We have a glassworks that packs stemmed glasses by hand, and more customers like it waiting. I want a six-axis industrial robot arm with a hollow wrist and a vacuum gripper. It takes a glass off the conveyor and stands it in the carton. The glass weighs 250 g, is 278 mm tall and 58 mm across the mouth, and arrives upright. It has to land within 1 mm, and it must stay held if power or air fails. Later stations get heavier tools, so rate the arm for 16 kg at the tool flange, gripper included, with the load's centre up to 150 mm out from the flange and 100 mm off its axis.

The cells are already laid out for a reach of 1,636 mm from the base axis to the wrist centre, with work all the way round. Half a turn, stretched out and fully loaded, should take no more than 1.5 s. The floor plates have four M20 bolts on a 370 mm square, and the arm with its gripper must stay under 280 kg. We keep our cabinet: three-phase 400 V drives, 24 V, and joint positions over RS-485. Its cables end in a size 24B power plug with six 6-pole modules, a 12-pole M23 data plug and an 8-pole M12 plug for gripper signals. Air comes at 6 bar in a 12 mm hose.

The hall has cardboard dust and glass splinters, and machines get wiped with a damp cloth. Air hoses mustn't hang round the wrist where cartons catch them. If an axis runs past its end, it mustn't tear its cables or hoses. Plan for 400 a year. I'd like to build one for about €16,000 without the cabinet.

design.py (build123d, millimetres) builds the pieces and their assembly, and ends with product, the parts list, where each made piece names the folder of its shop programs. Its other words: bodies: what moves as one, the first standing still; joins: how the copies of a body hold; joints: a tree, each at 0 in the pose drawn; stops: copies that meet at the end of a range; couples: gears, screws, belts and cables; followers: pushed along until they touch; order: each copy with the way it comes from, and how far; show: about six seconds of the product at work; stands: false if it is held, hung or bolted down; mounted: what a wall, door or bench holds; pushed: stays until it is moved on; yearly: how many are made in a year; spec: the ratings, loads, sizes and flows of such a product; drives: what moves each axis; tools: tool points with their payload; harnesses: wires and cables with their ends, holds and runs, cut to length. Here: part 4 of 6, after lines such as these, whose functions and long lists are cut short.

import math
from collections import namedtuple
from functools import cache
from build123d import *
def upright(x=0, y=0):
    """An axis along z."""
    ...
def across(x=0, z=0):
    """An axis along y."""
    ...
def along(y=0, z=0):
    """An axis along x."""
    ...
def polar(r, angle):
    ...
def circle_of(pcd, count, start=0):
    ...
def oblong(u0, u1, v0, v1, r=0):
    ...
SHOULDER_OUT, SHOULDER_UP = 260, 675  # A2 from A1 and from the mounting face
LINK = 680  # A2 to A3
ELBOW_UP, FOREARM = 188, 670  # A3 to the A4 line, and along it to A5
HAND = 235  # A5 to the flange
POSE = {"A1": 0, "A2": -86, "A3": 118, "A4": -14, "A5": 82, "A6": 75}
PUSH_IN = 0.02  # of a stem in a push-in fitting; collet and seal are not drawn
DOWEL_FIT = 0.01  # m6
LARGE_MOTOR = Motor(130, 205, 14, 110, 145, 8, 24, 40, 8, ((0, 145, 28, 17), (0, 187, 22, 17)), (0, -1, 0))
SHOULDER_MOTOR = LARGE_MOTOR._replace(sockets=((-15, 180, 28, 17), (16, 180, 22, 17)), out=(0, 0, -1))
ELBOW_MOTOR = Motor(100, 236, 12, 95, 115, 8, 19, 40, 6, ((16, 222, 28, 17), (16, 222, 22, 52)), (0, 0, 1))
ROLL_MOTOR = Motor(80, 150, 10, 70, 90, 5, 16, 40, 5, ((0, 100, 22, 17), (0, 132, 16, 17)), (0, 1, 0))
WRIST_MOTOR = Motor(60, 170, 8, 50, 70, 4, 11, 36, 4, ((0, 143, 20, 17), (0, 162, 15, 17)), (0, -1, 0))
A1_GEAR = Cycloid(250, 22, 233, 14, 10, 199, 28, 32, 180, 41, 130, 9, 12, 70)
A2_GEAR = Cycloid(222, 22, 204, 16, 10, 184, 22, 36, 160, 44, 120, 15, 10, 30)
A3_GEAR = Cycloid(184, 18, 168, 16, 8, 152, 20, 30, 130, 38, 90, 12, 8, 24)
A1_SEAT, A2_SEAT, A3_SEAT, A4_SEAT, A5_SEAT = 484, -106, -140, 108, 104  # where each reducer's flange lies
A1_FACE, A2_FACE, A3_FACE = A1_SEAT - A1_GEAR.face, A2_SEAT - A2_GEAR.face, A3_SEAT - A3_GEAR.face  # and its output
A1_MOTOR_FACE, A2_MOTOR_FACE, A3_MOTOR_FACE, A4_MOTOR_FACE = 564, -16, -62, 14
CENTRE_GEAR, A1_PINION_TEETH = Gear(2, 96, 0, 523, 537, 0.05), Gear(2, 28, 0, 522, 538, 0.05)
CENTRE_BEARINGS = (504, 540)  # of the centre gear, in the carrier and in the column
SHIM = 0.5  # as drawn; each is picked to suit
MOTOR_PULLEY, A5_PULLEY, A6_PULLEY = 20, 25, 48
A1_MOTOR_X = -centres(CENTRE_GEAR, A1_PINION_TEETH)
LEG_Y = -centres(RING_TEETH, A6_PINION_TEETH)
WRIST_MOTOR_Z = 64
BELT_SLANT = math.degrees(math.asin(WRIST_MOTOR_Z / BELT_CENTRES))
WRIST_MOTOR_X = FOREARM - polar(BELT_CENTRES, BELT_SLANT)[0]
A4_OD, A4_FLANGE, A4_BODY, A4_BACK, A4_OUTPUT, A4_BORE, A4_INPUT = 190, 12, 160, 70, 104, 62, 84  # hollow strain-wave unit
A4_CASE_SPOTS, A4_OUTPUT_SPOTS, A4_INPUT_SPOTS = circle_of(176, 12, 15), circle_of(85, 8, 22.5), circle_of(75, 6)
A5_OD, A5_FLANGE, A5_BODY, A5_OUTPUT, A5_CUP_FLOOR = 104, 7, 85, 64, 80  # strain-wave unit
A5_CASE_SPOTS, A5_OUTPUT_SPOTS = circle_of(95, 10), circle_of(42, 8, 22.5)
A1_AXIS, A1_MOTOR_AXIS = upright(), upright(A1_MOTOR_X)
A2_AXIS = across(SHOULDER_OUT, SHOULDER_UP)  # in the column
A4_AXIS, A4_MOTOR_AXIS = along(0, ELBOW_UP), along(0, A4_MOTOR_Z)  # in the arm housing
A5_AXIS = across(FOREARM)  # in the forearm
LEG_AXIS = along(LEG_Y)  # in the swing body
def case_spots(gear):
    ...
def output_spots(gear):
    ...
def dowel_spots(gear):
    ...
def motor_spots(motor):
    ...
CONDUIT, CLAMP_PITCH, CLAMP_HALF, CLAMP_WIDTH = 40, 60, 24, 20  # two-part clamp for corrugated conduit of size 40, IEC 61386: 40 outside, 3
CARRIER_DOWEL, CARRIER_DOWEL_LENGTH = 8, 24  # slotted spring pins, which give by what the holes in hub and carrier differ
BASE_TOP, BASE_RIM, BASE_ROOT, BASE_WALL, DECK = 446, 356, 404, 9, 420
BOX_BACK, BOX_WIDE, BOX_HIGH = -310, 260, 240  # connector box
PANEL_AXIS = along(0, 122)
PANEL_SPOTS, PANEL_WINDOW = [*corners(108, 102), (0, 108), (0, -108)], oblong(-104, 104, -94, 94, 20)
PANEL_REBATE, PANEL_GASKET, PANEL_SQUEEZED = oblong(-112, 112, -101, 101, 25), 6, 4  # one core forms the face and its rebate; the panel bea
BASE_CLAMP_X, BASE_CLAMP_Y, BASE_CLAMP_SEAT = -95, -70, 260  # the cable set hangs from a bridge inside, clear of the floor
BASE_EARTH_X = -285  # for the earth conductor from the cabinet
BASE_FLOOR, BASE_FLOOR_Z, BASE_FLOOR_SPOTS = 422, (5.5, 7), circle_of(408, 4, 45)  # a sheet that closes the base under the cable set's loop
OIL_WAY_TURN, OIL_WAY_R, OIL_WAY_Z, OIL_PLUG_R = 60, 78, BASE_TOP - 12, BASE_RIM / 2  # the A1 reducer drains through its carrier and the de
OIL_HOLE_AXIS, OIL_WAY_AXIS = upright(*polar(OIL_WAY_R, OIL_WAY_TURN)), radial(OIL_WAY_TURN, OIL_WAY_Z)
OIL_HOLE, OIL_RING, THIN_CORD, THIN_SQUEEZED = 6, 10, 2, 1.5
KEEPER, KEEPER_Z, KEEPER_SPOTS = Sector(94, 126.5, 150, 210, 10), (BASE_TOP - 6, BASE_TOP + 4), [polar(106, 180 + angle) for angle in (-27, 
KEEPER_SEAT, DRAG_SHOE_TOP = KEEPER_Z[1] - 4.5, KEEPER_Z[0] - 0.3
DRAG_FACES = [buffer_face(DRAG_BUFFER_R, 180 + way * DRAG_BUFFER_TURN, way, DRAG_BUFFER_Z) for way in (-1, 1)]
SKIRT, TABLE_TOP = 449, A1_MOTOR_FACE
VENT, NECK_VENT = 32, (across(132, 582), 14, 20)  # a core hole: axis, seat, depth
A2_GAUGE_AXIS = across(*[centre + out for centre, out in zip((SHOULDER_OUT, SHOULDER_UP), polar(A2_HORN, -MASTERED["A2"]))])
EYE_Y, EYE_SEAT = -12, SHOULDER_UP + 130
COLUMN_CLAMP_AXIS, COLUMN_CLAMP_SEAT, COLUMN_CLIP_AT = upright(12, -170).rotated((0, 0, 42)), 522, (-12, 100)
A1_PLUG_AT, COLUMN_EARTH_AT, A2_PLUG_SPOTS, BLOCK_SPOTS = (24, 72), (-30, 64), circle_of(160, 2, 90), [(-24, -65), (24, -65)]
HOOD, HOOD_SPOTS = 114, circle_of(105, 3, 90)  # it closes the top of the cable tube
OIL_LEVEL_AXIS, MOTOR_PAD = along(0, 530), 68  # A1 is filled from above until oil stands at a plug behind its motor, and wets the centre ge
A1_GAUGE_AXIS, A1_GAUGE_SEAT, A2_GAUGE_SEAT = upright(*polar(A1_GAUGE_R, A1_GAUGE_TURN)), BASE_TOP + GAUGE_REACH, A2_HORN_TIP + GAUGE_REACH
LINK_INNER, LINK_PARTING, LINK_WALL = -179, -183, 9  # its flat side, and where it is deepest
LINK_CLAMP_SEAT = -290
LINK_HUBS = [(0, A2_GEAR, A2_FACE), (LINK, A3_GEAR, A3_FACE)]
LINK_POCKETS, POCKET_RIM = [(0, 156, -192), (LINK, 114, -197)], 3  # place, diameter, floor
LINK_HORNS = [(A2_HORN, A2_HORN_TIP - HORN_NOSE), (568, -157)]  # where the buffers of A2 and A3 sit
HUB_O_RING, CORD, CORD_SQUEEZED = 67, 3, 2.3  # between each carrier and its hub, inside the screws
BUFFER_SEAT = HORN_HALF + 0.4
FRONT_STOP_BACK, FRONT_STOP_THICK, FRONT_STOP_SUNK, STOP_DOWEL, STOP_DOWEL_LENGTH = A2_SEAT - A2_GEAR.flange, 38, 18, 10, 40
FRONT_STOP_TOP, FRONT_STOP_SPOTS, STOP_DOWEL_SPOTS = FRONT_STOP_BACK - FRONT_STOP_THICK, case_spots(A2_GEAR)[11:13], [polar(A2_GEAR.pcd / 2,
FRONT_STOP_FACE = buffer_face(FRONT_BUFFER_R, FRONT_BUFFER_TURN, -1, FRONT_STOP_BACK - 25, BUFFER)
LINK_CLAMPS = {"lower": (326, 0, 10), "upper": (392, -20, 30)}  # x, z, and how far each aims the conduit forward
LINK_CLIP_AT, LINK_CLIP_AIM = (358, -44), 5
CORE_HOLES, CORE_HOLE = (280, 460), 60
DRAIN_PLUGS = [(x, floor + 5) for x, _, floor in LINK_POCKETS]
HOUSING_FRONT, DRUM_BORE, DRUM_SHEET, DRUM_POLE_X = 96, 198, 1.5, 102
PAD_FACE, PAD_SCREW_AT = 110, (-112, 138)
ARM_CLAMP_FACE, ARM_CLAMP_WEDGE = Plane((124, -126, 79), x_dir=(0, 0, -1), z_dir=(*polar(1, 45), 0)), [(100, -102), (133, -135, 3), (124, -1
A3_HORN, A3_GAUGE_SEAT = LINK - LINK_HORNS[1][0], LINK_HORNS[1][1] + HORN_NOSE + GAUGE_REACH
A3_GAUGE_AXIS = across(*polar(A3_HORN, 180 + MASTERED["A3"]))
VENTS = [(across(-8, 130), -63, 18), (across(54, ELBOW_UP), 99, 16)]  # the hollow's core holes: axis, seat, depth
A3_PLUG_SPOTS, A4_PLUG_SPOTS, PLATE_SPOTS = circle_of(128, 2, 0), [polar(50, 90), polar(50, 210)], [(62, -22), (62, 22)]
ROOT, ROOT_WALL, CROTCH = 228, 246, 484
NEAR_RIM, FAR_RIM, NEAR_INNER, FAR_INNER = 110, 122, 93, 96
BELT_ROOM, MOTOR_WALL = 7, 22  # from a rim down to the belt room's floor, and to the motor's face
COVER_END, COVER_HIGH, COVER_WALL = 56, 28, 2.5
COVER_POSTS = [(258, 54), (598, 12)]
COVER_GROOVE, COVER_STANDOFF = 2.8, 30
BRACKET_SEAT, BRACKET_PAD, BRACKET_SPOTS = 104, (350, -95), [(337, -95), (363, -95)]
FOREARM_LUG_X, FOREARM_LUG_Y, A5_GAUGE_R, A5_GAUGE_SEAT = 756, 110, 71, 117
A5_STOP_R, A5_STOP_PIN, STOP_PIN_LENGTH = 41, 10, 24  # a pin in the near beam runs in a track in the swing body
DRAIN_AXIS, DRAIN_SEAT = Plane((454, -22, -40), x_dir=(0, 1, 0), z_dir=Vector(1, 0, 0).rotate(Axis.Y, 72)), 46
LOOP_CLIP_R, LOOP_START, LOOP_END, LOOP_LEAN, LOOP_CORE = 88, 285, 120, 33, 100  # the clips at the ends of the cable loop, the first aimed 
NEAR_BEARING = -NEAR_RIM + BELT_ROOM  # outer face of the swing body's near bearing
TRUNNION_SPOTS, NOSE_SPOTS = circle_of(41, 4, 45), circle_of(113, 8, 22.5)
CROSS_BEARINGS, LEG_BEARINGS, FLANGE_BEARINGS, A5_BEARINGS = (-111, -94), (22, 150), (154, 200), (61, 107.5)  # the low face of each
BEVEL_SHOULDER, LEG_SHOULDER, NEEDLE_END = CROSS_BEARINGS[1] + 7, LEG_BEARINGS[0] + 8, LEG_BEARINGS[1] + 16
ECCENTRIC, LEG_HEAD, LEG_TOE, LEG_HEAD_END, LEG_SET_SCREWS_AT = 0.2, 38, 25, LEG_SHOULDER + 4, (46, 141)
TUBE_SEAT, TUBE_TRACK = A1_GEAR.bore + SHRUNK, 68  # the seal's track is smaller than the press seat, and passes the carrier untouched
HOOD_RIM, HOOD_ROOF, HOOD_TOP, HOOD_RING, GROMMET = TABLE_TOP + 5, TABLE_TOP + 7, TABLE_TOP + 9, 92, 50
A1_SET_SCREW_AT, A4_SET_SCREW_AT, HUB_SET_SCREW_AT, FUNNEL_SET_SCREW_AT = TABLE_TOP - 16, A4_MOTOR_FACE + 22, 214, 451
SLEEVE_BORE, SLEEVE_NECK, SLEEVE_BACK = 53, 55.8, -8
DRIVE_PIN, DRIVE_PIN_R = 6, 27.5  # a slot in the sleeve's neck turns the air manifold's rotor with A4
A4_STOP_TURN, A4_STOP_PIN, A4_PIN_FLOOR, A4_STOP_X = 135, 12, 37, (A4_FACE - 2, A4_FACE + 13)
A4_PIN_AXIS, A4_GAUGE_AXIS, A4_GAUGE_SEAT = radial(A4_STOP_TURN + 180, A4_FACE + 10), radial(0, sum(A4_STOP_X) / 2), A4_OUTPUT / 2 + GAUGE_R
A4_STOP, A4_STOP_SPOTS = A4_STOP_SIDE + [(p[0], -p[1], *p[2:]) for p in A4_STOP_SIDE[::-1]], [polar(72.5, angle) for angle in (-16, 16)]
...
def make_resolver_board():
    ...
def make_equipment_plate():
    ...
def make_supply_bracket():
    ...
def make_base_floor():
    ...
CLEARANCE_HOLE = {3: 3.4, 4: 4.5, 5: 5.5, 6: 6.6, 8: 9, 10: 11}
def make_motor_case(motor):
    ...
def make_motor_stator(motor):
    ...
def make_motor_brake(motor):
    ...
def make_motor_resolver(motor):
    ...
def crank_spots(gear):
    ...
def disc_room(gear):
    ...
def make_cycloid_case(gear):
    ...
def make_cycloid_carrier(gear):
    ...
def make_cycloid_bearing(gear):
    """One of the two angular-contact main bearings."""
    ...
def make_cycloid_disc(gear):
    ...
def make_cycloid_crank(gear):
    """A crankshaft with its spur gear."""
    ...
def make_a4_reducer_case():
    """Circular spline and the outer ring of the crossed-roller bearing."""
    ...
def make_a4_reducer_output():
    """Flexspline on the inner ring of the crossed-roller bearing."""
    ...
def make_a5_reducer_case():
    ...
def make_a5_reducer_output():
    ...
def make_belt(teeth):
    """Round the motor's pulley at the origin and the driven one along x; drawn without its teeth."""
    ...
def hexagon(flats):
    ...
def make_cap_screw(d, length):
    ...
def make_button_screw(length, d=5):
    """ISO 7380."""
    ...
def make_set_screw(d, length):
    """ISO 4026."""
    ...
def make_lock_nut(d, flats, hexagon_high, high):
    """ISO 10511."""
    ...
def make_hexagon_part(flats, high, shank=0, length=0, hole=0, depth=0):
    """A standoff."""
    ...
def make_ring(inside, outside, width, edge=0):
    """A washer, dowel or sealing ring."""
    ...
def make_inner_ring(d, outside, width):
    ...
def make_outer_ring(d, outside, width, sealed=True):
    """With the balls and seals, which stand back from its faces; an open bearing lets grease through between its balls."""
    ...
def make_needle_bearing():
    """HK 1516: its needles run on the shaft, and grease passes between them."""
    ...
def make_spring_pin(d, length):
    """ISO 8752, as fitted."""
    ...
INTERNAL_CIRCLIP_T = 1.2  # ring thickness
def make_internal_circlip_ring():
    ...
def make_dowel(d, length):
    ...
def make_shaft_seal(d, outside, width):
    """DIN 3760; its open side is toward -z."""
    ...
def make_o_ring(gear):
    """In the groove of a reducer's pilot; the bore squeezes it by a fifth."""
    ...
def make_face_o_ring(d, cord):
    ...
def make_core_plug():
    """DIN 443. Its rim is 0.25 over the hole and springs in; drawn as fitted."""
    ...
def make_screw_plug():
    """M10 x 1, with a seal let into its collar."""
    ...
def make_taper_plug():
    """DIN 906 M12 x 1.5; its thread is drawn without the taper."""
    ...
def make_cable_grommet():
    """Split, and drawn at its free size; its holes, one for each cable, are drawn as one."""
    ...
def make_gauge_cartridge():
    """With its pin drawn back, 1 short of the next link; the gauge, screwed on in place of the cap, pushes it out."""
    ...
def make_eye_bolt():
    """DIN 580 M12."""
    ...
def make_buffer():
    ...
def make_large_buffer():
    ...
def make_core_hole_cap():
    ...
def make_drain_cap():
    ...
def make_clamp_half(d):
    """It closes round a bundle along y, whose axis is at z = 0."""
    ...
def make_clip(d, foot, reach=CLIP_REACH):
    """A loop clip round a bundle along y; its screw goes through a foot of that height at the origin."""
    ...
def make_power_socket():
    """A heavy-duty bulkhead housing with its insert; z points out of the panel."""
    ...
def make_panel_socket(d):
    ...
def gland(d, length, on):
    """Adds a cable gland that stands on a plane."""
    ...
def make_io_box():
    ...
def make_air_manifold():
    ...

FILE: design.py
def make_manifold_rotor():
    head = (SWIVEL_END + 0.3, HOSE_START - 18)
    with BuildPart() as rotor:
        turned([(0, PLATE_X + 30.5), (31, PLATE_X + 30.5), (31, PLATE_X + 35.9), (SWIVEL_SHAFT, PLATE_X + 35.9), (SWIVEL_SHAFT, head[0]), (48, head[0], 1), (48, head[1], 1), (0, head[1])], along())
        slab(oblong(-DRIVE_PIN_R - 6, 0, -6, 6, 5), head[1] - 10, head[1] - 2, along())
        rod(DRIVE_PIN, head[1] - 2, SLEEVE_BACK + 7, along(-DRIVE_PIN_R))
        rod(25, head[1], HOSE_START, along(BLUE_HOSE_Y))
        rod(13, head[1], HOSE_START, along(PALE_HOSE_Y))
    return rotor.part


def make_supply_box():
    floor = SUPPLY_FLOOR
    with BuildPart() as box:
        add(pad(oblong(*SUPPLY_BOX, 4), floor, floor + SUPPLY_BOX_HIGH, r=2))
        seam, (x0, x1, y0, y1) = floor + SUPPLY_BOX_HIGH - 3, SUPPLY_BOX
        slab(oblong(*SUPPLY_BOX), seam - 0.6, seam, mode=CUT)  # the lid's seam
        slab(oblong(x0 + 0.6, x1 - 0.6, y0 + 0.6, y1 - 0.6, 3.4), seam - 0.6, seam)
        bore(6, floor, floor + 12, spots=SUPPLY_BOX_SPOTS)
    return box.part


def make_loop_gland():
    d, length, hole = LOOP_GLAND
    with BuildPart() as part:
        gland(d, length, Plane.XY)
        bore(hole, GLAND_FLOOR, length)
    return part.part


def make_conduit_gland():
    """A 45 degree conduit fitting."""
    (d, length, hole), bend, mouth = CONDUIT_GLAND, GLAND_ELBOW.position.Z, Plane(GLAND_ELBOW)
    with BuildPart() as part:
        slab(hexagon(d + 1), 0, 8)
        turned([(0, 8), (d - 3, 8), (d - 3, bend + 18, 18), (0, bend + 18)])
        slab(hexagon(d), 13, 28)
        turned([(0, 0), (d - 5, 0), (d - 5, 11), (d - 1, 11, 1), (d - 1, length, 3), (0, length)], mouth)
        bore(hole, GLAND_FLOOR, length, mouth)
    return part.part

def make_vacuum_switch():
    floor = GRIPPER_PLATE_Z[1]
    top, long_stub, short_stub = floor + 28, across(106, floor + 12), across(131, floor + 12)
    with BuildPart() as switch:
        add(pad(oblong(74, 160, -13, 28, 4), floor, top, r=2))
        add(pad(oblong(79, 144, -44, -8, 3), floor, floor + SWITCH_WING, r=1.5))  # filter block
        slab(oblong(70, 164, 27.3, 29), top - 9, top - 8, mode=CUT)  # the cover's seam
        for x in (96, 136):
            side(centred((x, floor + 9), 22, 8, 2), 26.5, 29, CUT)  # its catches
        slab(oblong(92, 121, -9, 24, 1), top - 1, top, mode=CUT)  # display
        for y in (-4, 19):
            add(pad(centred((140, y), 17, 7, 3), top - 2, top + 2, r=1))  # keys
        rod(3, top, top + 0.8, spots=[(153, -4), (153, 19), (131, 5), (131, 10)])  # lamps
        turned([(0, -44), (19, -44), (19, -78, 2), (15, -78), (15, -81), (7, -81), (7, -89), (12, -89), (12, -96, 1), (0, -96)], long_stub)  # throttle
        slab(hexagon(12), -81, -85, long_stub)
        turned([(0, -44), (16, -44), (16, -62), (19, -62), (19, -67), (16, -67), (16, -70), (19, -70), (19, -77, 2), (0, -77)], short_stub)  # filter cap
        port = along(5, FITTINGS.origin.Z - 1)
        slab(centred((0, 0), 28, 12, 4), 160, 164, port)
        add(pad(centred((0, 0), 36, 13, 6), 164, 168, port, 1))  # port flange
        rod(5.5, 168, 170.5, port, circle_of(26, 2))
        stem = Plane(FITTINGS.origin, z_dir=-FITTINGS.x_dir)
        turned([(FITTING_BORE, 5), (FITTING_STEM + PUSH_IN, 5), (FITTING_STEM + PUSH_IN, 16), (9, 16), (9, 29), (13, 29, 1), (13, 39), (FITTING_BORE, 39)], stem)
        bore(4.5, floor, top, spots=SWITCH_SPOTS)
    return switch.part


def make_ejector():
    top = GRIPPER_PLATE_Z[0]
    with BuildPart() as ejector:
        slab(oblong(108, 172, -20, 26, 3), top - EJECTOR_THICK, top)
        add(pad(oblong(140, 202, -19, COIL_Y[0], 2), VALVE_TOP - 24, VALVE_TOP, r=1))  # valve block
        slab(oblong(174, 175, 27, 60), VALVE_TOP - 1, VALVE_TOP, mode=CUT)
        side(centred((176, VALVE_TOP - 12), 5, 14, 2), COIL_Y[0] - 3, COIL_Y[0], CUT)  # manual override
        turned([(0, COIL_Y[0]), (9, COIL_Y[0]), (9, COIL_Y[1]), (8, COIL_Y[1]), (8, COIL_Y[1] + 5), (0, COIL_Y[1] + 5)], COIL_AXIS)  # armature tube
        rod(25, 88, 108, along(BLUE_HOSE_Y))
        rod(13, 88, 108, along(PALE_HOSE_Y))
        for port in EJECTOR_PORTS:
            rod(10, 26, PORT_FACE, port)
        bore(4.5, top - EJECTOR_THICK, top, spots=EJECTOR_SPOTS)
        bore(5, VALVE_TOP - 6, VALVE_TOP, spots=SILENCER_SPOTS)
    return ejector.part


def make_valve_coil():
    """With its plug."""
    (x, _, z), top = COIL_AXIS.origin, VALVE_PLUG_END
    with BuildPart() as coil:
        add(pad(centred((0, 0), 30, 28, 3), *COIL_Y, COIL_AXIS, 1.5))
        slab(oblong(x - 17, x - 14, 72, 94), z - 10, z + 10)  # gasket
        add(pad(centred((0, 0), 23, 24, 3), 68, 99, VALVE_PLUG_AXIS, 1.5))
        turned([(0, 99), (15, 99), (15, 106), (18, 106), (18, top - 4, 2), (11, top - 4), (11, top), (0, top)], VALVE_PLUG_AXIS)
        slab(hexagon(13), top - 4, top - 1, VALVE_PLUG_AXIS)
        bore(9.1, *COIL_Y, COIL_AXIS)
    return coil.part


@cache
def make_silencer():
    with BuildPart() as silencer:
        slab(hexagon(9), 0, 4)
        turned([(0, -5), (5, -5), (5, 0), (8, 0), (8, 10, 2), (0, 10)])
    return silencer.part


def make_junction_box():
    """A ribbed block with the conduit's socket between its two screws."""
    low, high, (x, y, z) = 10, 36, SWITCH_SOCKET
    with BuildPart() as box:
        add(pad(oblong(76, 137, PLATE_SIDE, JUNCTION_TOP, 3), low, high, r=1.5))
        for groove in (80, 85, 127, 132):
            slab(oblong(groove - 1.5, groove + 1.5, PLATE_SIDE + 5, JUNCTION_TOP + 2, 1), high - 5, high, mode=CUT)
        for groove in (96, 102, 108, 114, 120):
            slab(oblong(groove - 1.5, groove + 1.5, JUNCTION_TOP - 4, JUNCTION_TOP + 2, 1), low, high, mode=CUT)
        turned([(0, 8), (33, 8), (33, 22, 1), (0, 22)], CONDUIT_ENTRY)
        bore(CONDUIT_GLAND[2], GLAND_FLOOR, 30, CONDUIT_ENTRY)
        add(pad(oblong(x - 6, 79, y - 10, y, 2), z - 6, z + 6, r=1))  # angled socket
        bore(CLEARANCE_HOLE[5], PLATE_SIDE, JUNCTION_TOP, JUNCTION_AXIS, JUNCTION_SPOTS)
        bore(9.5, JUNCTION_SEAT, JUNCTION_TOP, JUNCTION_AXIS, JUNCTION_SPOTS)
    return box.part


def push_in_port(on, start, mouth, d=FITTING):
    """Adds the barrel of a push-in fitting, with its release collar."""
    way = math.copysign(1, mouth - start)
    turned([(0, start), (d - 3, start, 2), (d - 3, mouth - 15 * way), (d, mouth - 14 * way), (d, mouth - 3.5 * way, 1), (d - 4, mouth - 3.5 * way), (d - 4, mouth - 1.5 * way),
            (d - 1, mouth - 1.5 * way), (d - 1, mouth), (0, mouth)], on)


def make_sensing_tee():
    """Its stem goes into the suction tee; it takes the Y-piece, and its branch the switch."""
    with BuildPart() as tee:
        turned([(0, -29), (FITTING_STEM + PUSH_IN, -29), (FITTING_STEM + PUSH_IN, -18), (FITTING, -18, 1), (FITTING, -14), (12, -14), (12, -12), (FITTING, -12), (FITTING, 7, 1), (0, 7)], across())
        push_in_port(along(), 2, -15.5, 12)
        bore(FITTING_STEM, 1, 7, across())
        bore(FITTING_STEM, -5, -15.5, along())
        bore(FITTING_BORE, -29, 1, across())
        bore(FITTING_BORE - 0.5, -5, 0, along())
    return tee.part


def make_suction_tee():
    """With a lug for a screw."""
    run, floor = along(SUCTION_TEE_Y), GRIPPER_PLATE_Z[1] - FITTINGS.origin.Z
    with BuildPart() as tee:
        push_in_port(run, -2, -29, FITTING + 1)
        push_in_port(run, -9, 10, FITTING - 1)
        push_in_port(across(), SUCTION_TEE_Y, -19)
        rod(10, floor, TEE_LUG_TOP, spots=[TEE_LUG])
        slab(centred((TEE_LUG[0], SUCTION_TEE_Y - 6), 6, 8, 1), -4, TEE_LUG_TOP)
        bore(CLEARANCE_HOLE[4], floor, TEE_LUG_TOP, spots=[TEE_LUG])
        for start, mouth, axis in ((-19, -29, run), (2, 10, run), (-29, -19, across())):
            bore(FITTING_STEM, start, mouth, axis)
        bore(FITTING_BORE, -19, 2, run)
        bore(FITTING_BORE - 0.5, SUCTION_TEE_Y, -29, across())
    return tee.part


def make_stem_elbow():
    run, outlet = along(SUCTION_TEE_Y), across(STEM_ELBOW_X)
    with BuildPart() as elbow:
        turned([(0, 2), (FITTING_STEM + PUSH_IN, 2), (FITTING_STEM + PUSH_IN, 10.5), (8, 10.5), (8, STEM_ELBOW_X), (0, STEM_ELBOW_X)], run)
        push_in_port(outlet, SUCTION_TEE_Y + 7, STEM_ELBOW_END, 13)
        bore(FITTING_BORE - 0.5, 2, STEM_ELBOW_X, run)
        bore(FITTING_BORE, SUCTION_TEE_Y + 2, STEM_ELBOW_END, outlet)
        bore(TUBE, STEM_ELBOW_END + 12, STEM_ELBOW_END, outlet)
    return elbow.part


def make_y_piece():
    with BuildPart() as fork:
        turned([(0, 1), (FITTING_STEM + PUSH_IN, 1), (FITTING_STEM + PUSH_IN, 7.5), (9, 7.5), (9, 12), (0, 12)], across())
        add(pad(centred((0, 0), 23, 11, 5), 9, 18, across(), 3))
        for x in Y_OUTLETS:
            push_in_port(across(x), 13, Y_PIECE_END, 12.5)
        bore(FITTING_BORE, 1, 13, across())
        slab(centred((0, 0), 16, 4, 1.5), 12, 15, across(), CUT)
        for x in Y_OUTLETS:
            bore(FITTING_BORE, 15, Y_PIECE_END, across(x))
            bore(TUBE, Y_PIECE_END - 12, Y_PIECE_END, across(x))
    return fork.part


def make_blanking_plug():
    return round_piece([(0, -19), (FITTING_STEM + PUSH_IN, -19), (FITTING_STEM + PUSH_IN, -42), (8, -42), (8, -48, 1), (0, -48)])


def make_suction_elbow():
    with BuildPart() as elbow:
        turned([(0, -4), (5, -4), (5, 0), (11, 0), (11, 17, 3), (0, 17)])
        rod(10, 0, 18, across(0, 10))
        bore(2.5, -4, 10)
        bore(4, 0, 18, across(0, 10))
    return elbow.part


def make_glass():
    return round_piece(GLASS)


# ---------------------------------------------------------------- places

BASE_AT = Rot(0, 0, -90)
COLUMN_AT = BASE_AT * Rot(0, 0, POSE["A1"])
LINK_AT = COLUMN_AT * Pos(SHOULDER_OUT, 0, SHOULDER_UP) * Rot(0, POSE["A2"], 0)
ARM_AT = LINK_AT * Pos(LINK, 0, 0) * Rot(0, POSE["A3"], 0)
FOREARM_AT = ARM_AT * Pos(0, 0, ELBOW_UP) * Rot(POSE["A4"], 0, 0)
SWING_AT = FOREARM_AT * Pos(FOREARM, 0, 0) * Rot(0, POSE["A5"], 0)
FLANGE_AT = SWING_AT * Rot(POSE["A6"], 0, 0)
TOOL_AT = FLANGE_AT * Pos(HAND, 0, 0)


def on(link, axis, level=0, way=1, turn=0, spot=(0, 0)):
    """A place on an axis of a link, with its z along (1) or against (-1) the axis."""
    return link * axis.location * Pos(*spot, level) * Rot(0, 0, turn) * Rot(0 if way > 0 else 180, 0, 0)


def each(link, axis, spots, level, way=1):
    return [on(link, axis, level, way, spot=spot) for spot in spots]


A5_MOTOR_AXIS, A6_MOTOR_AXIS = across(WRIST_MOTOR_X, -WRIST_MOTOR_Z), across(WRIST_MOTOR_X, WRIST_MOTOR_Z)
A1_PHASE = 180 / A1_PINION_TEETH.teeth
MOTOR = {"A1": LARGE_MOTOR, "A2": SHOULDER_MOTOR, "A3": ELBOW_MOTOR, "A4": ROLL_MOTOR, "A5": WRIST_MOTOR, "A6": WRIST_MOTOR}
MOTOR_AT = {"A1": on(COLUMN_AT, A1_MOTOR_AXIS, A1_MOTOR_FACE, -1), "A2": on(COLUMN_AT, A2_AXIS, A2_MOTOR_FACE, -1, 180),
            "A3": on(ARM_AT, across(), A3_MOTOR_FACE, -1, 90), "A4": on(ARM_AT, A4_MOTOR_AXIS, A4_MOTOR_FACE, 1, -90),
            "A5": on(FOREARM_AT, A5_MOTOR_AXIS, FAR_RIM - MOTOR_WALL), "A6": on(FOREARM_AT, A6_MOTOR_AXIS, MOTOR_WALL - NEAR_RIM, -1)}
ROTOR_AT = {**MOTOR_AT, "A1": MOTOR_AT["A1"] * Rot(0, 0, -A1_PHASE), "A4": MOTOR_AT["A4"] * Rot(0, 0, 90)}
REDUCER_AT = {"A1": on(BASE_AT, A1_AXIS, A1_SEAT, -1), "A2": on(COLUMN_AT, A2_AXIS, A2_SEAT, -1), "A3": on(ARM_AT, across(), A3_SEAT, -1)}
CARRIER_AT = {"A1": REDUCER_AT["A1"], "A2": on(LINK_AT, across(), A2_SEAT, -1), "A3": on(LINK_AT, across(LINK), A3_SEAT, -1)}
CYCLOID = {"A1": A1_GEAR, "A2": A2_GEAR, "A3": A3_GEAR}
WRIST_SCREW_SEAT = MOTOR_WALL - BELT_ROOM - 4
DRUM_AT = ARM_AT * Pos(0, 0, ELBOW_UP)
BUFFER_AT = [at for way in (-1, 1) for at in each(LINK_AT, upright(), LINK_HORNS, way * BUFFER_SEAT, way)]
COVER_AT = [on(FOREARM_AT, Plane.XZ, NEAR_RIM), on(FOREARM_AT * Rot(180, 0, 0), Plane.XZ, FAR_RIM)]
COVER_SCREW_AT = [at * Pos(*post, COVER_HIGH - low) for at in COVER_AT for post, low in zip(COVER_POSTS, (0, COVER_GROOVE))]
ELBOW_AT = on(TOOL_AT, along(*CUP_AT), CUP_X[0], -1, 180, SUCTION_OFFSET)
GLAND_AT, ENTRY_AT, FITTINGS_AT = on(FOREARM_AT, across(*CONDUIT_GLAND_AT), SUPPLY_BOX[2], -1), on(TOOL_AT, CONDUIT_ENTRY), on(TOOL_AT, FITTINGS)
PANEL_AT = on(BASE_AT, PANEL_AXIS)
BOARD_AT = on(BASE_AT, PANEL_AXIS, BOX_BACK + STANDOFF, spot=(0, BOARD_UP))
FRONT_STOP_AT, A4_STOP_AT = on(COLUMN_AT, A2_AXIS), on(ARM_AT, A4_AXIS, turn=A4_STOP_TURN)
BUNDLE = 34  # all cables together
CLAMP_AT = {"base": on(BASE_AT, upright(BASE_CLAMP_X, BASE_CLAMP_Y), BASE_CLAMP_SEAT - CLAMP_HALF, -1, 90),
            "top": on(COLUMN_AT, across(0, TOP_CLAMP_Z)),
            "column": on(COLUMN_AT, COLUMN_CLAMP_AXIS, COLUMN_CLAMP_SEAT + CLAMP_HALF),
            **{name: on(LINK_AT, across(x, z), LINK_CLAMP_SEAT - CLAMP_HALF, -1, 90 + aim) for name, (x, z, aim) in LINK_CLAMPS.items()},
            "arm": on(ARM_AT, ARM_CLAMP_FACE, CLAMP_HALF)}
CLIPS = {"Column clip": (on(COLUMN_AT, upright(*COLUMN_CLIP_AT), TABLE_TOP), 20, 86),  # place, bundle, foot
         "Column hose clip": (CLAMP_AT["column"] * Pos(CLAMP_PITCH / 2, 0, CLAMP_HALF), 12, 3),
         "Link clip": (on(LINK_AT, across(*LINK_CLIP_AT), LINK_CLAMP_SEAT, -1, 90 + LINK_CLIP_AIM), 12, 3),
         "Arm clip": (CLAMP_AT["arm"] * Pos(CLAMP_PITCH / 2, 0, CLAMP_HALF), 12, 3),
         "Plate clip": (on(ARM_AT, across(*PLATE_CLIP_AT), PLATE_WEB, 1, 90), 13, 3),
         "Loop start clip": (on(ARM_AT, A4_AXIS, GUARD_FACE, 1, LOOP_START + 180 + LOOP_LEAN, GUARD_SPOTS[0]), 16, 2, 15),
         "Loop end clip": (on(FOREARM_AT, along(), ROOT, -1, LOOP_END + 180, polar(LOOP_CLIP_R, LOOP_END)), 16, 14, 15)}
PULLEY_AT = {"A5": on(FOREARM_AT, A5_AXIS, FAR_RIM + PULLEY_GAP), "A6": on(SWING_AT, across(), -NEAR_RIM - PULLEY_GAP, -1),
             **{f"{axis} motor": on(ROTOR_AT[axis], upright(), MOTOR_WALL + PULLEY_GAP + PULLEY_WIDTH, -1) for axis in ("A5", "A6")}}
A1_PINION_AT, A4_PINION_AT = on(COLUMN_AT, A1_MOTOR_AXIS, turn=A1_PHASE), on(ARM_AT, A4_MOTOR_AXIS)


def set_screw(hub, level, d, length):
    """With its tip on the diameter d."""
    return on(hub, across(0, level), d / 2 + length)


def input_end(axis, washer=0):
    return REDUCER_AT[axis] * Pos(0, 0, washer - CYCLOID[axis].below - 1)


def main_bearings(axis):
    low, high = disc_room(CYCLOID[axis])
    return [REDUCER_AT[axis] * Pos(0, 0, z) for z in (low - 8, high)]


def discs(axis):
    low, high = disc_room(CYCLOID[axis])
    return [CARRIER_AT[axis] * Pos(0, 0, z + 0.5) for z in (low, (low + high) / 2)]


def motor_screws(axis):
    return each(MOTOR_AT[axis], upright(), motor_spots(MOTOR[axis]), -MOTOR[axis].flange, -1)


def panel_socket(name):
    return on(PANEL_AT, upright(*PANEL_SOCKETS[name][0]), PANEL_FACE, -1)


def halves(name):
    return [CLAMP_AT[name] * Rot(180, 0, 0), CLAMP_AT[name]]


def clamp_screws(name, packing=0):
    return [CLAMP_AT[name] * Pos(CLAMP_PITCH / 2, 0, CLAMP_HALF + packing), CLAMP_AT[name] * Pos(-CLAMP_PITCH / 2, 0, CLAMP_HALF)]


def clip_screw(name):
    place, _, foot, *_ = CLIPS[name]
    return place * Pos(0, 0, foot)


def point(place, x=0, y=0, z=0):
    return [round(v, 3) for v in (place * Pos(x, y, z)).position]


def toward(place, x=0, y=0, z=0):
    return [round(v, 6) for v in ((place * Pos(x, y, z)).position - place.position).normalized()]


if __name__ == "__main__":
    assembly = Compound(children=[
        BASE_AT * make_base(),  # Base-1
        CARRIER_AT["A1"] * make_cycloid_carrier(A1_GEAR),  # A1 reducer carrier-1
        *[at * make_cycloid_disc(A1_GEAR) for at in discs("A1")],  # A1 cycloid disc
        *[at * make_cycloid_crank(A1_GEAR) for at in each(CARRIER_AT["A1"], upright(), crank_spots(A1_GEAR), 0)],  # A1 crankshaft
        *[at * make_cap_screw(12, 40) for at in each(BASE_AT, A1_AXIS, output_spots(A1_GEAR), DECK, -1)],  # A1 carrier screw
        BASE_AT * make_cable_tube(),  # Cable tube-1
        on(BASE_AT, upright(BASE_EARTH_X), BOX_HIGH) * make_ring(8.4, 15, 1),  # Base earth washer-1
        on(BASE_AT, upright(BASE_EARTH_X), BOX_HIGH + 1) * make_cap_screw(8, 12),  # Base earth screw-1
        on(BASE_AT, OIL_HOLE_AXIS, A1_FACE - THIN_SQUEEZED / 2) * make_face_o_ring(OIL_RING, THIN_CORD),  # Oil way O-ring-1
        on(BASE_AT, OIL_WAY_AXIS, OIL_PLUG_R) * make_taper_plug(),  # A1 drain plug-1
        on(BASE_AT, PANEL_AXIS, BOX_BACK + PANEL_SQUEEZED, -1) * make_panel_gasket(),  # Panel gasket-1
        PANEL_AT * make_connector_panel(),  # Connector panel-1
        *[at * make_cap_screw(6, 16) for at in each(PANEL_AT, upright(), PANEL_SPOTS, PANEL_FACE, -1)],  # Panel screw
        on(PANEL_AT, upright(*POWER_SOCKET_AT), PANEL_FACE, -1) * make_power_socket(),  # Power socket-1
        *[at * make_cap_screw(4, 10) for at in each(PANEL_AT, upright(*POWER_SOCKET_AT), POWER_SOCKET_SPOTS, PANEL_FACE - 4, -1)],  # Power socket screw
        panel_socket("Data socket") * make_panel_socket(20),  # Data socket-1
        panel_socket("Gripper socket") * make_panel_socket(16),  # Gripper socket-1
        panel_socket("Air inlet") * make_panel_socket(22),  # Air inlet-1
        *[at * make_ring(5.3, 10, 1) for at in each(PANEL_AT, upright(), EARTH_SPOTS.values(), BOX_BACK)],  # Earth washer
        *[at * make_cap_screw(5, 8) for at in each(PANEL_AT, upright(), EARTH_SPOTS.values(), BOX_BACK + 1)],  # Earth screw
        *[at * make_hexagon_part(5.5, STANDOFF, 3, 5, 3, 8) for at in each(BOARD_AT, upright(), BOARD_SPOTS, -STANDOFF)],  # Board standoff
        BOARD_AT * make_resolver_board(),  # Resolver board-1
        *[at * make_cap_screw(3, 6) for at in each(BOARD_AT, upright(), BOARD_SPOTS, BOARD_THICK)],  # Board screw
        *[at * make_clamp_half(BUNDLE) for at in halves("base")],  # Base clamp half
        *[at * make_cap_screw(6, 60) for at in clamp_screws("base")],  # Base clamp screw
        BASE_AT * make_base_floor(),  # Base floor-1
        *[at * make_button_screw(10) for at in each(BASE_AT, A1_AXIS, BASE_FLOOR_SPOTS, BASE_FLOOR_Z[0], -1)],  # Base floor screw
        BASE_AT * make_drag_stop(),  # Drag stop-1
        *[at * make_large_buffer() for at in [on(BASE_AT, face) for face in DRAG_FACES]],  # Drag buffer
        BASE_AT * make_drag_keeper(),  # Drag keeper-1
        *[at * make_button_screw(20, 8) for at in each(BASE_AT, A1_AXIS, KEEPER_SPOTS, KEEPER_SEAT)],  # Keeper screw
        on(BASE_AT, A1_AXIS, CENTRE_BEARINGS[0]) * make_outer_ring(80, 96, 8),  # Carrier bearing outer ring-1
        COLUMN_AT * make_column(),  # Column-1
        REDUCER_AT["A1"] * make_cycloid_case(A1_GEAR),  # A1 reducer case-1
        *[at * make_cycloid_bearing(A1_GEAR) for at in main_bearings("A1")],  # A1 main bearing
        REDUCER_AT["A1"] * make_o_ring(A1_GEAR),  # A1 O-ring-1
        MOTOR_AT["A1"] * make_motor_case(MOTOR["A1"]),  # A1 motor case-1
        MOTOR_AT["A1"] * make_motor_stator(MOTOR["A1"]),  # A1 motor stator-1
        MOTOR_AT["A1"] * make_motor_brake(MOTOR["A1"]),  # A1 motor brake-1
        MOTOR_AT["A1"] * make_motor_resolver(MOTOR["A1"]),  # A1 motor resolver-1
        *[at * make_cap_screw(10, 40) for at in each(COLUMN_AT, A1_AXIS, case_spots(A1_GEAR), A1_SEAT - A1_GEAR.flange, -1)],  # A1 case screw
        on(COLUMN_AT, A1_AXIS, CENTRE_BEARINGS[1]) * make_outer_ring(80, 100, 10),  # Centre gear bearing outer ring-1
        on(COLUMN_AT, A1_AXIS, TABLE_TOP - 10) * make_shaft_seal(TUBE_TRACK, 90, 10),  # Cable tube seal-1
        *[at * make_cap_screw(8, 25) for at in motor_screws("A1")],  # A1 motor screw
        on(COLUMN_AT, upright(*A1_PLUG_AT), TABLE_TOP) * make_screw_plug(),  # A1 oil plug-1
        on(COLUMN_AT, OIL_LEVEL_AXIS, A1_MOTOR_X - MOTOR_PAD, -1) * make_taper_plug(),  # A1 level plug-1
        on(COLUMN_AT, A1_AXIS, TABLE_TOP + THIN_SQUEEZED / 2) * make_face_o_ring(HOOD_RING, THIN_CORD),  # Hood O-ring-1
        COLUMN_AT * make_cable_hood(),  # Cable hood-1
        *[at * make_cap_screw(4, 12) for at in each(COLUMN_AT, A1_AXIS, HOOD_SPOTS, HOOD_RIM)],  # Hood screw
        COLUMN_AT * make_cable_grommet(),  # Cable grommet-1
        on(COLUMN_AT, A1_GAUGE_AXIS, A1_GAUGE_SEAT) * make_gauge_cartridge(),  # A1 gauge cartridge-1
        on(COLUMN_AT, A2_GAUGE_AXIS, A2_GAUGE_SEAT) * make_gauge_cartridge(),  # A2 gauge cartridge-1
        on(COLUMN_AT, *NECK_VENT[:2]) * make_core_hole_cap(),  # Neck cap-1
        COLUMN_AT * make_clamp_block(),  # Clamp block-1
        *[at * make_cap_screw(6, 50) for at in each(COLUMN_AT, A1_AXIS, BLOCK_SPOTS, TABLE_TOP + BLOCK_HIGH)],  # Block screw
        *[at * make_clamp_half(BUNDLE) for at in halves("top")],  # Top clamp half
        *[at * make_cap_screw(6, 60) for at in clamp_screws("top")],  # Top clamp screw
        on(COLUMN_AT, upright(SHOULDER_OUT, EYE_Y), EYE_SEAT, turn=50) * make_eye_bolt(),  # Lifting eye-1
        on(COLUMN_AT, upright(*COLUMN_EARTH_AT), TABLE_TOP) * make_ring(6.4, 11, 1),  # Column earth washer-1
        on(COLUMN_AT, upright(*COLUMN_EARTH_AT), TABLE_TOP + 1) * make_cap_screw(6, 12),  # Column earth screw-1
        *[at * make_clamp_half(CONDUIT) for at in halves("column")],  # Column clamp half
        *[at * make_cap_screw(6, 60) for at in clamp_screws("column", CLIPS["Column hose clip"][2])],  # Column clamp screw
        CLIPS["Column clip"][0] * make_clip(*CLIPS["Column clip"][1:]),  # Column clip-1
        clip_screw("Column clip") * make_cap_screw(6, 100),  # Column clip screw-1
        CLIPS["Column hose clip"][0] * make_clip(*CLIPS["Column hose clip"][1:]),  # Column hose clip-1
        REDUCER_AT["A2"] * make_cycloid_case(A2_GEAR),  # A2 reducer case-1
        *[at * make_cycloid_bearing(A2_GEAR) for at in main_bearings("A2")],  # A2 main bearing
        REDUCER_AT["A2"] * make_o_ring(A2_GEAR),  # A2 O-ring-1
        MOTOR_AT["A2"] * make_motor_case(MOTOR["A2"]),  # A2 motor case-1
        MOTOR_AT["A2"] * make_motor_stator(MOTOR["A2"]),  # A2 motor stator-1
        MOTOR_AT["A2"] * make_motor_brake(MOTOR["A2"]),  # A2 motor brake-1
        MOTOR_AT["A2"] * make_motor_resolver(MOTOR["A2"]),  # A2 motor resolver-1
        *[at * make_cap_screw(10, 40) for at in each(COLUMN_AT, A2_AXIS, [spot for spot in case_spots(A2_GEAR) if spot not in FRONT_STOP_SPOTS], FRONT_STOP_BACK, -1)],  # A2 case screw
        FRONT_STOP_AT * make_a2_front_stop(),  # A2 front stop-1
        on(FRONT_STOP_AT, FRONT_STOP_FACE) * make_buffer(),  # Front stop buffer-1
        *[at * make_dowel(STOP_DOWEL, STOP_DOWEL_LENGTH) for at in each(COLUMN_AT, A2_AXIS, STOP_DOWEL_SPOTS, FRONT_STOP_BACK - STOP_DOWEL_LENGTH / 2)],  # Front stop dowel
        *[at * make_cap_screw(10, 60) for at in each(COLUMN_AT, A2_AXIS, FRONT_STOP_SPOTS, FRONT_STOP_TOP + FRONT_STOP_SUNK, -1)],  # Front stop screw
        on(COLUMN_AT, A2_AXIS, A2_MOTOR_FACE - 14) * make_shaft_seal(40, 62, 7),  # A2 input seal-1
        *[at * make_cap_screw(8, 25) for at in motor_screws("A2")],  # A2 motor screw
        *[at * make_screw_plug() for at in each(COLUMN_AT, A2_AXIS, A2_PLUG_SPOTS, A2_MOTOR_FACE)],  # A2 oil plug
        LINK_AT * make_link_arm(),  # Link arm-1
        CARRIER_AT["A2"] * make_cycloid_carrier(A2_GEAR),  # A2 reducer carrier-1
        *[at * make_cycloid_disc(A2_GEAR) for at in discs("A2")],  # A2 cycloid disc
        *[at * make_cycloid_crank(A2_GEAR) for at in each(CARRIER_AT["A2"], upright(), crank_spots(A2_GEAR), 0)],  # A2 crankshaft
        *[at * make_ring(10.5, 20, 2) for at in each(LINK_AT, across(), output_spots(A2_GEAR), LINK_POCKETS[0][2] + 2, -1)],  # A2 carrier washer
        *[at * make_cap_screw(10, 60) for at in each(LINK_AT, across(), output_spots(A2_GEAR), LINK_POCKETS[0][2], -1)],  # A2 carrier screw
        *[at * make_spring_pin(CARRIER_DOWEL + DOWEL_FIT, CARRIER_DOWEL_LENGTH) for x, gear, face in LINK_HUBS for at in each(LINK_AT, across(x), dowel_spots(gear), face)],  # Carrier dowel
        CARRIER_AT["A3"] * make_cycloid_carrier(A3_GEAR),  # A3 reducer carrier-1
        *[at * make_cycloid_disc(A3_GEAR) for at in discs("A3")],  # A3 cycloid disc

        *[at * make_cycloid_crank(A3_GEAR) for at in each(CARRIER_AT["A3"], upright(), crank_spots(A3_GEAR), 0)],  # A3 crankshaft
        *[at * make_ring(8.4, 16, 1.6) for at in each(LINK_AT, across(LINK), output_spots(A3_GEAR), LINK_POCKETS[1][2] + 2, -1)],  # A3 carrier washer
        *[at * make_cap_screw(8, 35) for at in each(LINK_AT, across(LINK), output_spots(A3_GEAR), LINK_POCKETS[1][2] + 0.4, -1)],  # A3 carrier screw
        *[at * make_screw_plug() for at in [on(LINK_AT, across(x), seat, -1) for x, seat in DRAIN_PLUGS]],  # Oil drain plug
        *[at * make_face_o_ring(HUB_O_RING, CORD) for at in [on(LINK_AT, across(x), face - CORD_SQUEEZED / 2) for x, face in ((0, A2_FACE), (LINK, A3_FACE))]],  # Hub O-ring
        *[at * make_core_plug() for at in [on(LINK_AT, across(x), LINK_INNER, -1) for x in CORE_HOLES]],  # Core plug
        *[at * make_buffer() for at in BUFFER_AT],  # Buffer
        *[at * make_clamp_half(CONDUIT) for at in halves("lower")],  # Lower clamp half
        *[at * make_cap_screw(6, 60) for at in clamp_screws("lower")],  # Lower clamp screw
        *[at * make_clamp_half(CONDUIT) for at in halves("upper")],  # Upper clamp half
        *[at * make_cap_screw(6, 60) for at in clamp_screws("upper")],  # Upper clamp screw
        CLIPS["Link clip"][0] * make_clip(*CLIPS["Link clip"][1:]),  # Link clip-1
        clip_screw("Link clip") * make_cap_screw(6, 12),  # Link clip screw-1
        ARM_AT * make_arm_housing(),  # Arm housing-1
        REDUCER_AT["A3"] * make_cycloid_case(A3_GEAR),  # A3 reducer case-1
        *[at * make_cycloid_bearing(A3_GEAR) for at in main_bearings("A3")],  # A3 main bearing
        REDUCER_AT["A3"] * make_o_ring(A3_GEAR),  # A3 O-ring-1
        MOTOR_AT["A3"] * make_motor_case(MOTOR["A3"]),  # A3 motor case-1
        MOTOR_AT["A3"] * make_motor_stator(MOTOR["A3"]),  # A3 motor stator-1
        MOTOR_AT["A3"] * make_motor_brake(MOTOR["A3"]),  # A3 motor brake-1
        MOTOR_AT["A3"] * make_motor_resolver(MOTOR["A3"]),  # A3 motor resolver-1
        *[at * make_cap_screw(8, 35) for at in each(ARM_AT, across(), case_spots(A3_GEAR), A3_SEAT - A3_GEAR.flange, -1)],  # A3 case screw
        on(ARM_AT, across(), A3_MOTOR_FACE - 14) * make_shaft_seal(30, 52, 7),  # A3 input seal-1
        *[at * make_cap_screw(8, 25) for at in motor_screws("A3")],  # A3 motor screw
        *[at * make_screw_plug() for at in each(ARM_AT, across(), A3_PLUG_SPOTS, A3_MOTOR_FACE)],  # A3 oil plug
        *[at * make_clamp_half(CONDUIT) for at in halves("arm")],  # Arm clamp half
        *[at * make_cap_screw(6, 60) for at in clamp_screws("arm", CLIPS["Arm clip"][2])],  # Arm clamp screw
        CLIPS["Arm clip"][0] * make_clip(*CLIPS["Arm clip"][1:]),  # Arm clip-1
        MOTOR_AT["A4"] * make_motor_case(MOTOR["A4"]),  # A4 motor case-1
        MOTOR_AT["A4"] * make_motor_stator(MOTOR["A4"]),  # A4 motor stator-1
        MOTOR_AT["A4"] * make_motor_brake(MOTOR["A4"]),  # A4 motor brake-1
        MOTOR_AT["A4"] * make_motor_resolver(MOTOR["A4"]),  # A4 motor resolver-1
        *[at * make_cap_screw(5, 20) for at in motor_screws("A4")],  # A4 motor screw
        on(ARM_AT, A4_AXIS) * make_a4_reducer_case(),  # A4 reducer case-1
        *[at * make_cap_screw(6, 25) for at in each(ARM_AT, A4_AXIS, [spot for spot in A4_CASE_SPOTS if all(math.dist(spot, taken) > 1 for taken in GUARD_SPOTS)], A4_SEAT + A4_FLANGE)],  # A4 case screw
        *[at * make_ring(6.4, 12, GUARD_SPACER) for at in each(ARM_AT, A4_AXIS, GUARD_SPOTS, A4_SEAT + A4_FLANGE)],  # Guard spacer
        on(ARM_AT, A4_AXIS) * make_loop_guard(),  # Loop guard-1
        *[at * make_button_screw(60, 6) for at in each(ARM_AT, A4_AXIS, GUARD_SPOTS[1:], GUARD_FACE)],  # Guard screw
        CLIPS["Loop start clip"][0] * make_clip(*CLIPS["Loop start clip"][1:]),  # Loop start clip-1
        clip_screw("Loop start clip") * make_cap_screw(6, 60),  # Loop start clip screw-1
        on(ARM_AT, A4_AXIS, A4_MOTOR_FACE + 8, -1) * make_shaft_seal(60, 80, 8),  # Hose tube seal-1
        *[at * make_screw_plug() for at in each(ARM_AT, A4_AXIS, A4_PLUG_SPOTS, A4_MOTOR_FACE, -1)],  # A4 grease plug
        *[at * make_core_hole_cap() for at in [on(ARM_AT, axis, seat) for axis, seat, _ in VENTS]],  # Core hole cap
        on(ARM_AT, along(*PAD_SCREW_AT), PAD_FACE) * make_cap_screw(8, 10),  # Pad screw-1
        on(ARM_AT, A3_GAUGE_AXIS, A3_GAUGE_SEAT) * make_gauge_cartridge(),  # A3 gauge cartridge-1
        A4_STOP_AT * make_a4_stop(),  # A4 stop-1
        *[at * make_cap_screw(8, 20) for at in each(A4_STOP_AT, upright(), A4_STOP_SPOTS, A4_STOP_SEAT)],  # A4 stop screw
        on(A4_STOP_AT, A4_GAUGE_AXIS, A4_GAUGE_SEAT) * make_gauge_cartridge(),  # A4 gauge cartridge-1
        DRUM_AT * make_upper_drum(),  # Upper drum-1
        DRUM_AT * Rot(180, 0, 0) * make_lower_drum(),  # Lower drum-1
        *[at * make_cap_screw(4, 10) for at in each(DRUM_AT, upright(), DRUM_SCREWS, DRUM_GAP + DRUM_SHEET)],  # Drum screw
        *[at * make_button_screw(10) for at in [on(DRUM_AT, upright(DRUM_POLE_X), way * (DRUM_BORE / 2 + DRUM_SHEET), way) for way in (1, -1)]],  # Drum pole screw
        *[at * make_lock_nut(4, 7, 3.2, 5) for at in each(DRUM_AT, upright(), DRUM_SCREWS, -DRUM_GAP - DRUM_SHEET, -1)],  # Drum nut
        ARM_AT * make_equipment_plate(),  # Equipment plate-1
        *[at * make_cap_screw(8, 16) for at in each(ARM_AT, A4_AXIS, PLATE_SPOTS, A4_MOTOR_FACE - PLATE_SHEET, -1)],  # Equipment plate screw
        ARM_AT * make_io_box(),  # Terminal box-1
        ARM_AT * make_air_manifold(),  # Air manifold-1
        CLIPS["Plate clip"][0] * make_clip(*CLIPS["Plate clip"][1:]),  # Plate clip-1
        clip_screw("Plate clip") * make_cap_screw(6, 16),  # Plate clip screw-1
        on(ARM_AT, along(*BONDING_AT), PLATE_X - PLATE_SHEET, -1) * make_ring(6.4, 11, 1),  # Arm earth washer-1
        on(ARM_AT, along(*BONDING_AT), PLATE_X - PLATE_SHEET - 1, -1) * make_cap_screw(6, 16),  # Arm earth screw-1
        *[at * make_lock_nut(6, 10, 5.2, 7) for at in [on(ARM_AT, across(*PLATE_CLIP_AT), PLATE_WEB - PLATE_SHEET, -1), on(ARM_AT, along(*BONDING_AT), PLATE_X)]],  # Plate nut
        *[at * make_cap_screw(6, 12) for at in each(ARM_AT, along(), IO_BOX_SPOTS + MANIFOLD_SPOTS, PLATE_X - PLATE_SHEET, -1)],  # Equipment screw
        FOREARM_AT * make_forearm(),  # Forearm-1
        on(FOREARM_AT, along()) * make_a4_reducer_output(),  # A4 flexspline-1
        CLIPS["Loop end clip"][0] * make_clip(*CLIPS["Loop end clip"][1:]),  # Loop end clip-1
        clip_screw("Loop end clip") * make_cap_screw(6, 25),  # Loop end clip screw-1
        on(FOREARM_AT, along()) * make_a4_hub(),  # A4 hub-1
        on(FOREARM_AT, along(), turn=90) * make_seal_sleeve(),  # Seal sleeve-1
        FOREARM_AT * make_manifold_rotor(),  # Manifold rotor-1
        on(on(FOREARM_AT, along()), A4_PIN_AXIS, A4_PIN_FLOOR) * make_dowel(A4_STOP_PIN, STOP_PIN_LENGTH),  # A4 stop pin-1
        *[at * make_cap_screw(8, 130) for at in each(FOREARM_AT, along(), A4_OUTPUT_SPOTS, ROOT_WALL)],  # A4 hub screw
        on(FOREARM_AT, along()) * make_hose_tube(),  # Hose tube-1
        on(FOREARM_AT, along()) * make_hose_funnel(),  # Hose funnel-1
        set_screw(on(FOREARM_AT, along()), HUB_SET_SCREW_AT, SCREW_TIPS, 10) * make_set_screw(6, 10),  # Hub set screw-1
        set_screw(on(FOREARM_AT, along()), FUNNEL_SET_SCREW_AT, SCREW_TIPS, 10) * make_set_screw(4, 10),  # Funnel set screw-1
        MOTOR_AT["A5"] * make_motor_case(MOTOR["A5"]),  # A5 motor case-1
        MOTOR_AT["A5"] * make_motor_stator(MOTOR["A5"]),  # A5 motor stator-1
        MOTOR_AT["A5"] * make_motor_brake(MOTOR["A5"]),  # A5 motor brake-1
        MOTOR_AT["A5"] * make_motor_resolver(MOTOR["A5"]),  # A5 motor resolver-1
        *[at * make_ring(4.3, 9, 0.8) for at in each(MOTOR_AT["A5"], upright(), motor_spots(WRIST_MOTOR), WRIST_SCREW_SEAT)],  # A5 motor washer
        *[at * make_cap_screw(4, 20) for at in each(MOTOR_AT["A5"], upright(), motor_spots(WRIST_MOTOR), WRIST_SCREW_SEAT + 0.8)],  # A5 motor screw
        on(MOTOR_AT["A5"], upright(), MOTOR_WALL + PULLEY_GAP, turn=-BELT_SLANT) * make_belt(A5_PULLEY),  # A5 belt-1
        MOTOR_AT["A6"] * make_motor_case(MOTOR["A6"]),  # A6 motor case-1
        MOTOR_AT["A6"] * make_motor_stator(MOTOR["A6"]),  # A6 motor stator-1
        MOTOR_AT["A6"] * make_motor_brake(MOTOR["A6"]),  # A6 motor brake-1
        MOTOR_AT["A6"] * make_motor_resolver(MOTOR["A6"]),  # A6 motor resolver-1
        *[at * make_ring(4.3, 9, 0.8) for at in each(MOTOR_AT["A6"], upright(), motor_spots(WRIST_MOTOR), WRIST_SCREW_SEAT)],  # A6 motor washer
        *[at * make_cap_screw(4, 20) for at in each(MOTOR_AT["A6"], upright(), motor_spots(WRIST_MOTOR), WRIST_SCREW_SEAT + 0.8)],  # A6 motor screw
        on(MOTOR_AT["A6"], upright(), MOTOR_WALL + PULLEY_GAP, turn=-BELT_SLANT) * make_belt(A6_PULLEY),  # A6 belt-1
        on(FOREARM_AT, A5_AXIS) * make_a5_reducer_case(),  # A5 reducer case-1
        on(FOREARM_AT, A5_AXIS) * make_a5_cover(),  # A5 cover-1
        *[at * make_cap_screw(4, 20) for at in each(FOREARM_AT, A5_AXIS, A5_CASE_SPOTS, 116)],  # A5 case screw
        on(FOREARM_AT, A5_AXIS, A5_BEARINGS[1]) * make_outer_ring(12, 28, 8),  # A5 shaft bearing outer ring-1
        on(FOREARM_AT, A5_AXIS, A5_COVER_GROOVE.end - INTERNAL_CIRCLIP_T) * make_internal_circlip_ring(),  # A5 cover circlip-1
        on(FOREARM_AT, A5_AXIS, A5_COLLAR + 0.5) * make_shaft_seal(A5_TRACK_D, 24, 7),  # A5 shaft seal-1
        on(FOREARM_AT, A5_AXIS, -NEAR_RIM, spot=(A5_STOP_R, 0)) * make_dowel(A5_STOP_PIN, STOP_PIN_LENGTH),  # A5 stop pin-1
        on(FOREARM_AT, A5_AXIS, NEAR_BEARING) * make_outer_ring(50, 65, 7),  # Trunnion bearing outer ring-1
        on(FOREARM_AT, across(FOREARM + A5_GAUGE_R), A5_GAUGE_SEAT) * make_gauge_cartridge(),  # A5 gauge cartridge-1
        on(FOREARM_AT, along(FOREARM_LUG_Y), FOREARM_LUG_X) * make_cap_screw(5, 6),  # Lug screw-1
        on(FOREARM_AT, DRAIN_AXIS, DRAIN_SEAT) * make_drain_cap(),  # Drain cap-1
        *[at * make_belt_cover() for at in COVER_AT],  # Belt cover
        *[at * make_cover_gasket() for at in COVER_AT],  # Cover gasket
        *[at * make_hexagon_part(8, COVER_STANDOFF, 5, 8, 5, 13) for at in [at * Pos(0, 0, -COVER_WALL - COVER_STANDOFF) for at in COVER_SCREW_AT]],  # Cover standoff
        *[at * make_ring(5.3, 10, 1) for at in COVER_SCREW_AT[1:]],  # Cover washer
        *[at * Pos(0, 0, 1) * make_button_screw(12) for at in COVER_SCREW_AT[1:]],  # Cover screw
        COVER_SCREW_AT[0] * Pos(0, 0, BRACKET_SHEET) * make_button_screw(16),  # Bracket cover screw-1
        FOREARM_AT * make_supply_bracket(),  # Supply bracket-1
        *[at * make_cap_screw(6, 16) for at in each(FOREARM_AT, upright(), BRACKET_SPOTS, BRACKET_SEAT + BRACKET_SHEET)],  # Bracket screw
        FOREARM_AT * make_supply_box(),  # Supply box-1
        GLAND_AT * make_conduit_gland(),  # Conduit gland-1
        on(FOREARM_AT, across(*LOOP_GLAND_AT), SUPPLY_BOX[2], -1) * make_loop_gland(),  # Loop gland-1
        *[at * make_ring(6.6, 16, BOX_SPACER) for at in each(FOREARM_AT, upright(), SUPPLY_BOX_SPOTS, SUPPLY_FLOOR - BOX_SPACER)],  # Supply box spacer
        *[at * make_cap_screw(6, 30) for at in each(FOREARM_AT, upright(), SUPPLY_BOX_SPOTS, BRACKET_SEAT, -1)],  # Supply box screw
        SWING_AT * make_swing_body(),  # Swing body-1
        on(SWING_AT, across()) * make_a5_reducer_output(),  # A5 flexspline-1
        *[at * make_cap_screw(6, 25) for at in each(SWING_AT, across(), A5_OUTPUT_SPOTS, A5_CUP_FLOOR)],  # A5 output screw
        on(FOREARM_AT, A5_AXIS, NEAR_BEARING) * make_inner_ring(50, 65, 7),  # Trunnion bearing inner ring-1
        on(SWING_AT, across()) * make_trunnion(),  # Trunnion-1
        *[at * make_cap_screw(4, 20) for at in each(SWING_AT, across(), TRUNNION_SPOTS, -104.5, -1)],  # Trunnion screw
        on(SWING_AT, across(), A5_BEARINGS[0]) * make_outer_ring(10, 22, 6, False),  # A5 tail bearing outer ring-1
        on(SWING_AT, across(), CROSS_BEARINGS[0]) * make_outer_ring(12, 28, 8),  # Cross shaft bearing outer ring-1
        on(SWING_AT, across(), CROSS_BEARINGS[1]) * make_outer_ring(15, 28, 7),  # Bevel pinion bearing outer ring-1
        *[at * make_ring(20, 27.9, SHIM) for at in [on(SWING_AT, across(), CROSS_BEARINGS[0] - SHIM), on(SWING_AT, across(), BEVEL_SHOULDER)]],  # Bevel shim
        on(SWING_AT, across(), TRUNNION_NOSE + 7, -1) * make_shaft_seal(A6_TRACK_D, 22, 7),  # Cross shaft seal-1
        on(SWING_AT, LEG_AXIS, LEG_BEARINGS[0]) * make_outer_ring(12, 28, 8, False),  # Rear leg bearing outer ring-1
        on(SWING_AT, LEG_AXIS) * make_leg_sleeve(),  # Leg sleeve-1
        on(SWING_AT, LEG_AXIS, LEG_SLEEVE_GROOVE.end - INTERNAL_CIRCLIP_T) * make_internal_circlip_ring(),  # Leg circlip-1
        on(SWING_AT, LEG_AXIS, LEG_HEAD_END) * make_ring(26, 37, SHIM),  # Leg shim-1
        *[at * make_set_screw(6, 12) for at in [on(SWING_AT, upright(x, LEG_Y), -LEG_BODY / 2 - 12, -1) for x in LEG_SET_SCREWS_AT]],  # Leg set screw
        on(SWING_AT, LEG_AXIS, LEG_BEARINGS[1]) * make_needle_bearing(),  # Needle bearing-1
        on(SWING_AT, along(), FLANGE_BEARINGS[0] - SHIM) * make_ring(84, 89.8, SHIM),  # Flange shim-1
        on(SWING_AT, along(), FLANGE_BEARINGS[0]) * make_outer_ring(70, 90, 10),  # Rear flange bearing outer ring-1
        on(SWING_AT, along(), FLANGE_BEARINGS[1]) * make_outer_ring(75, 95, 10),  # Front flange bearing outer ring-1
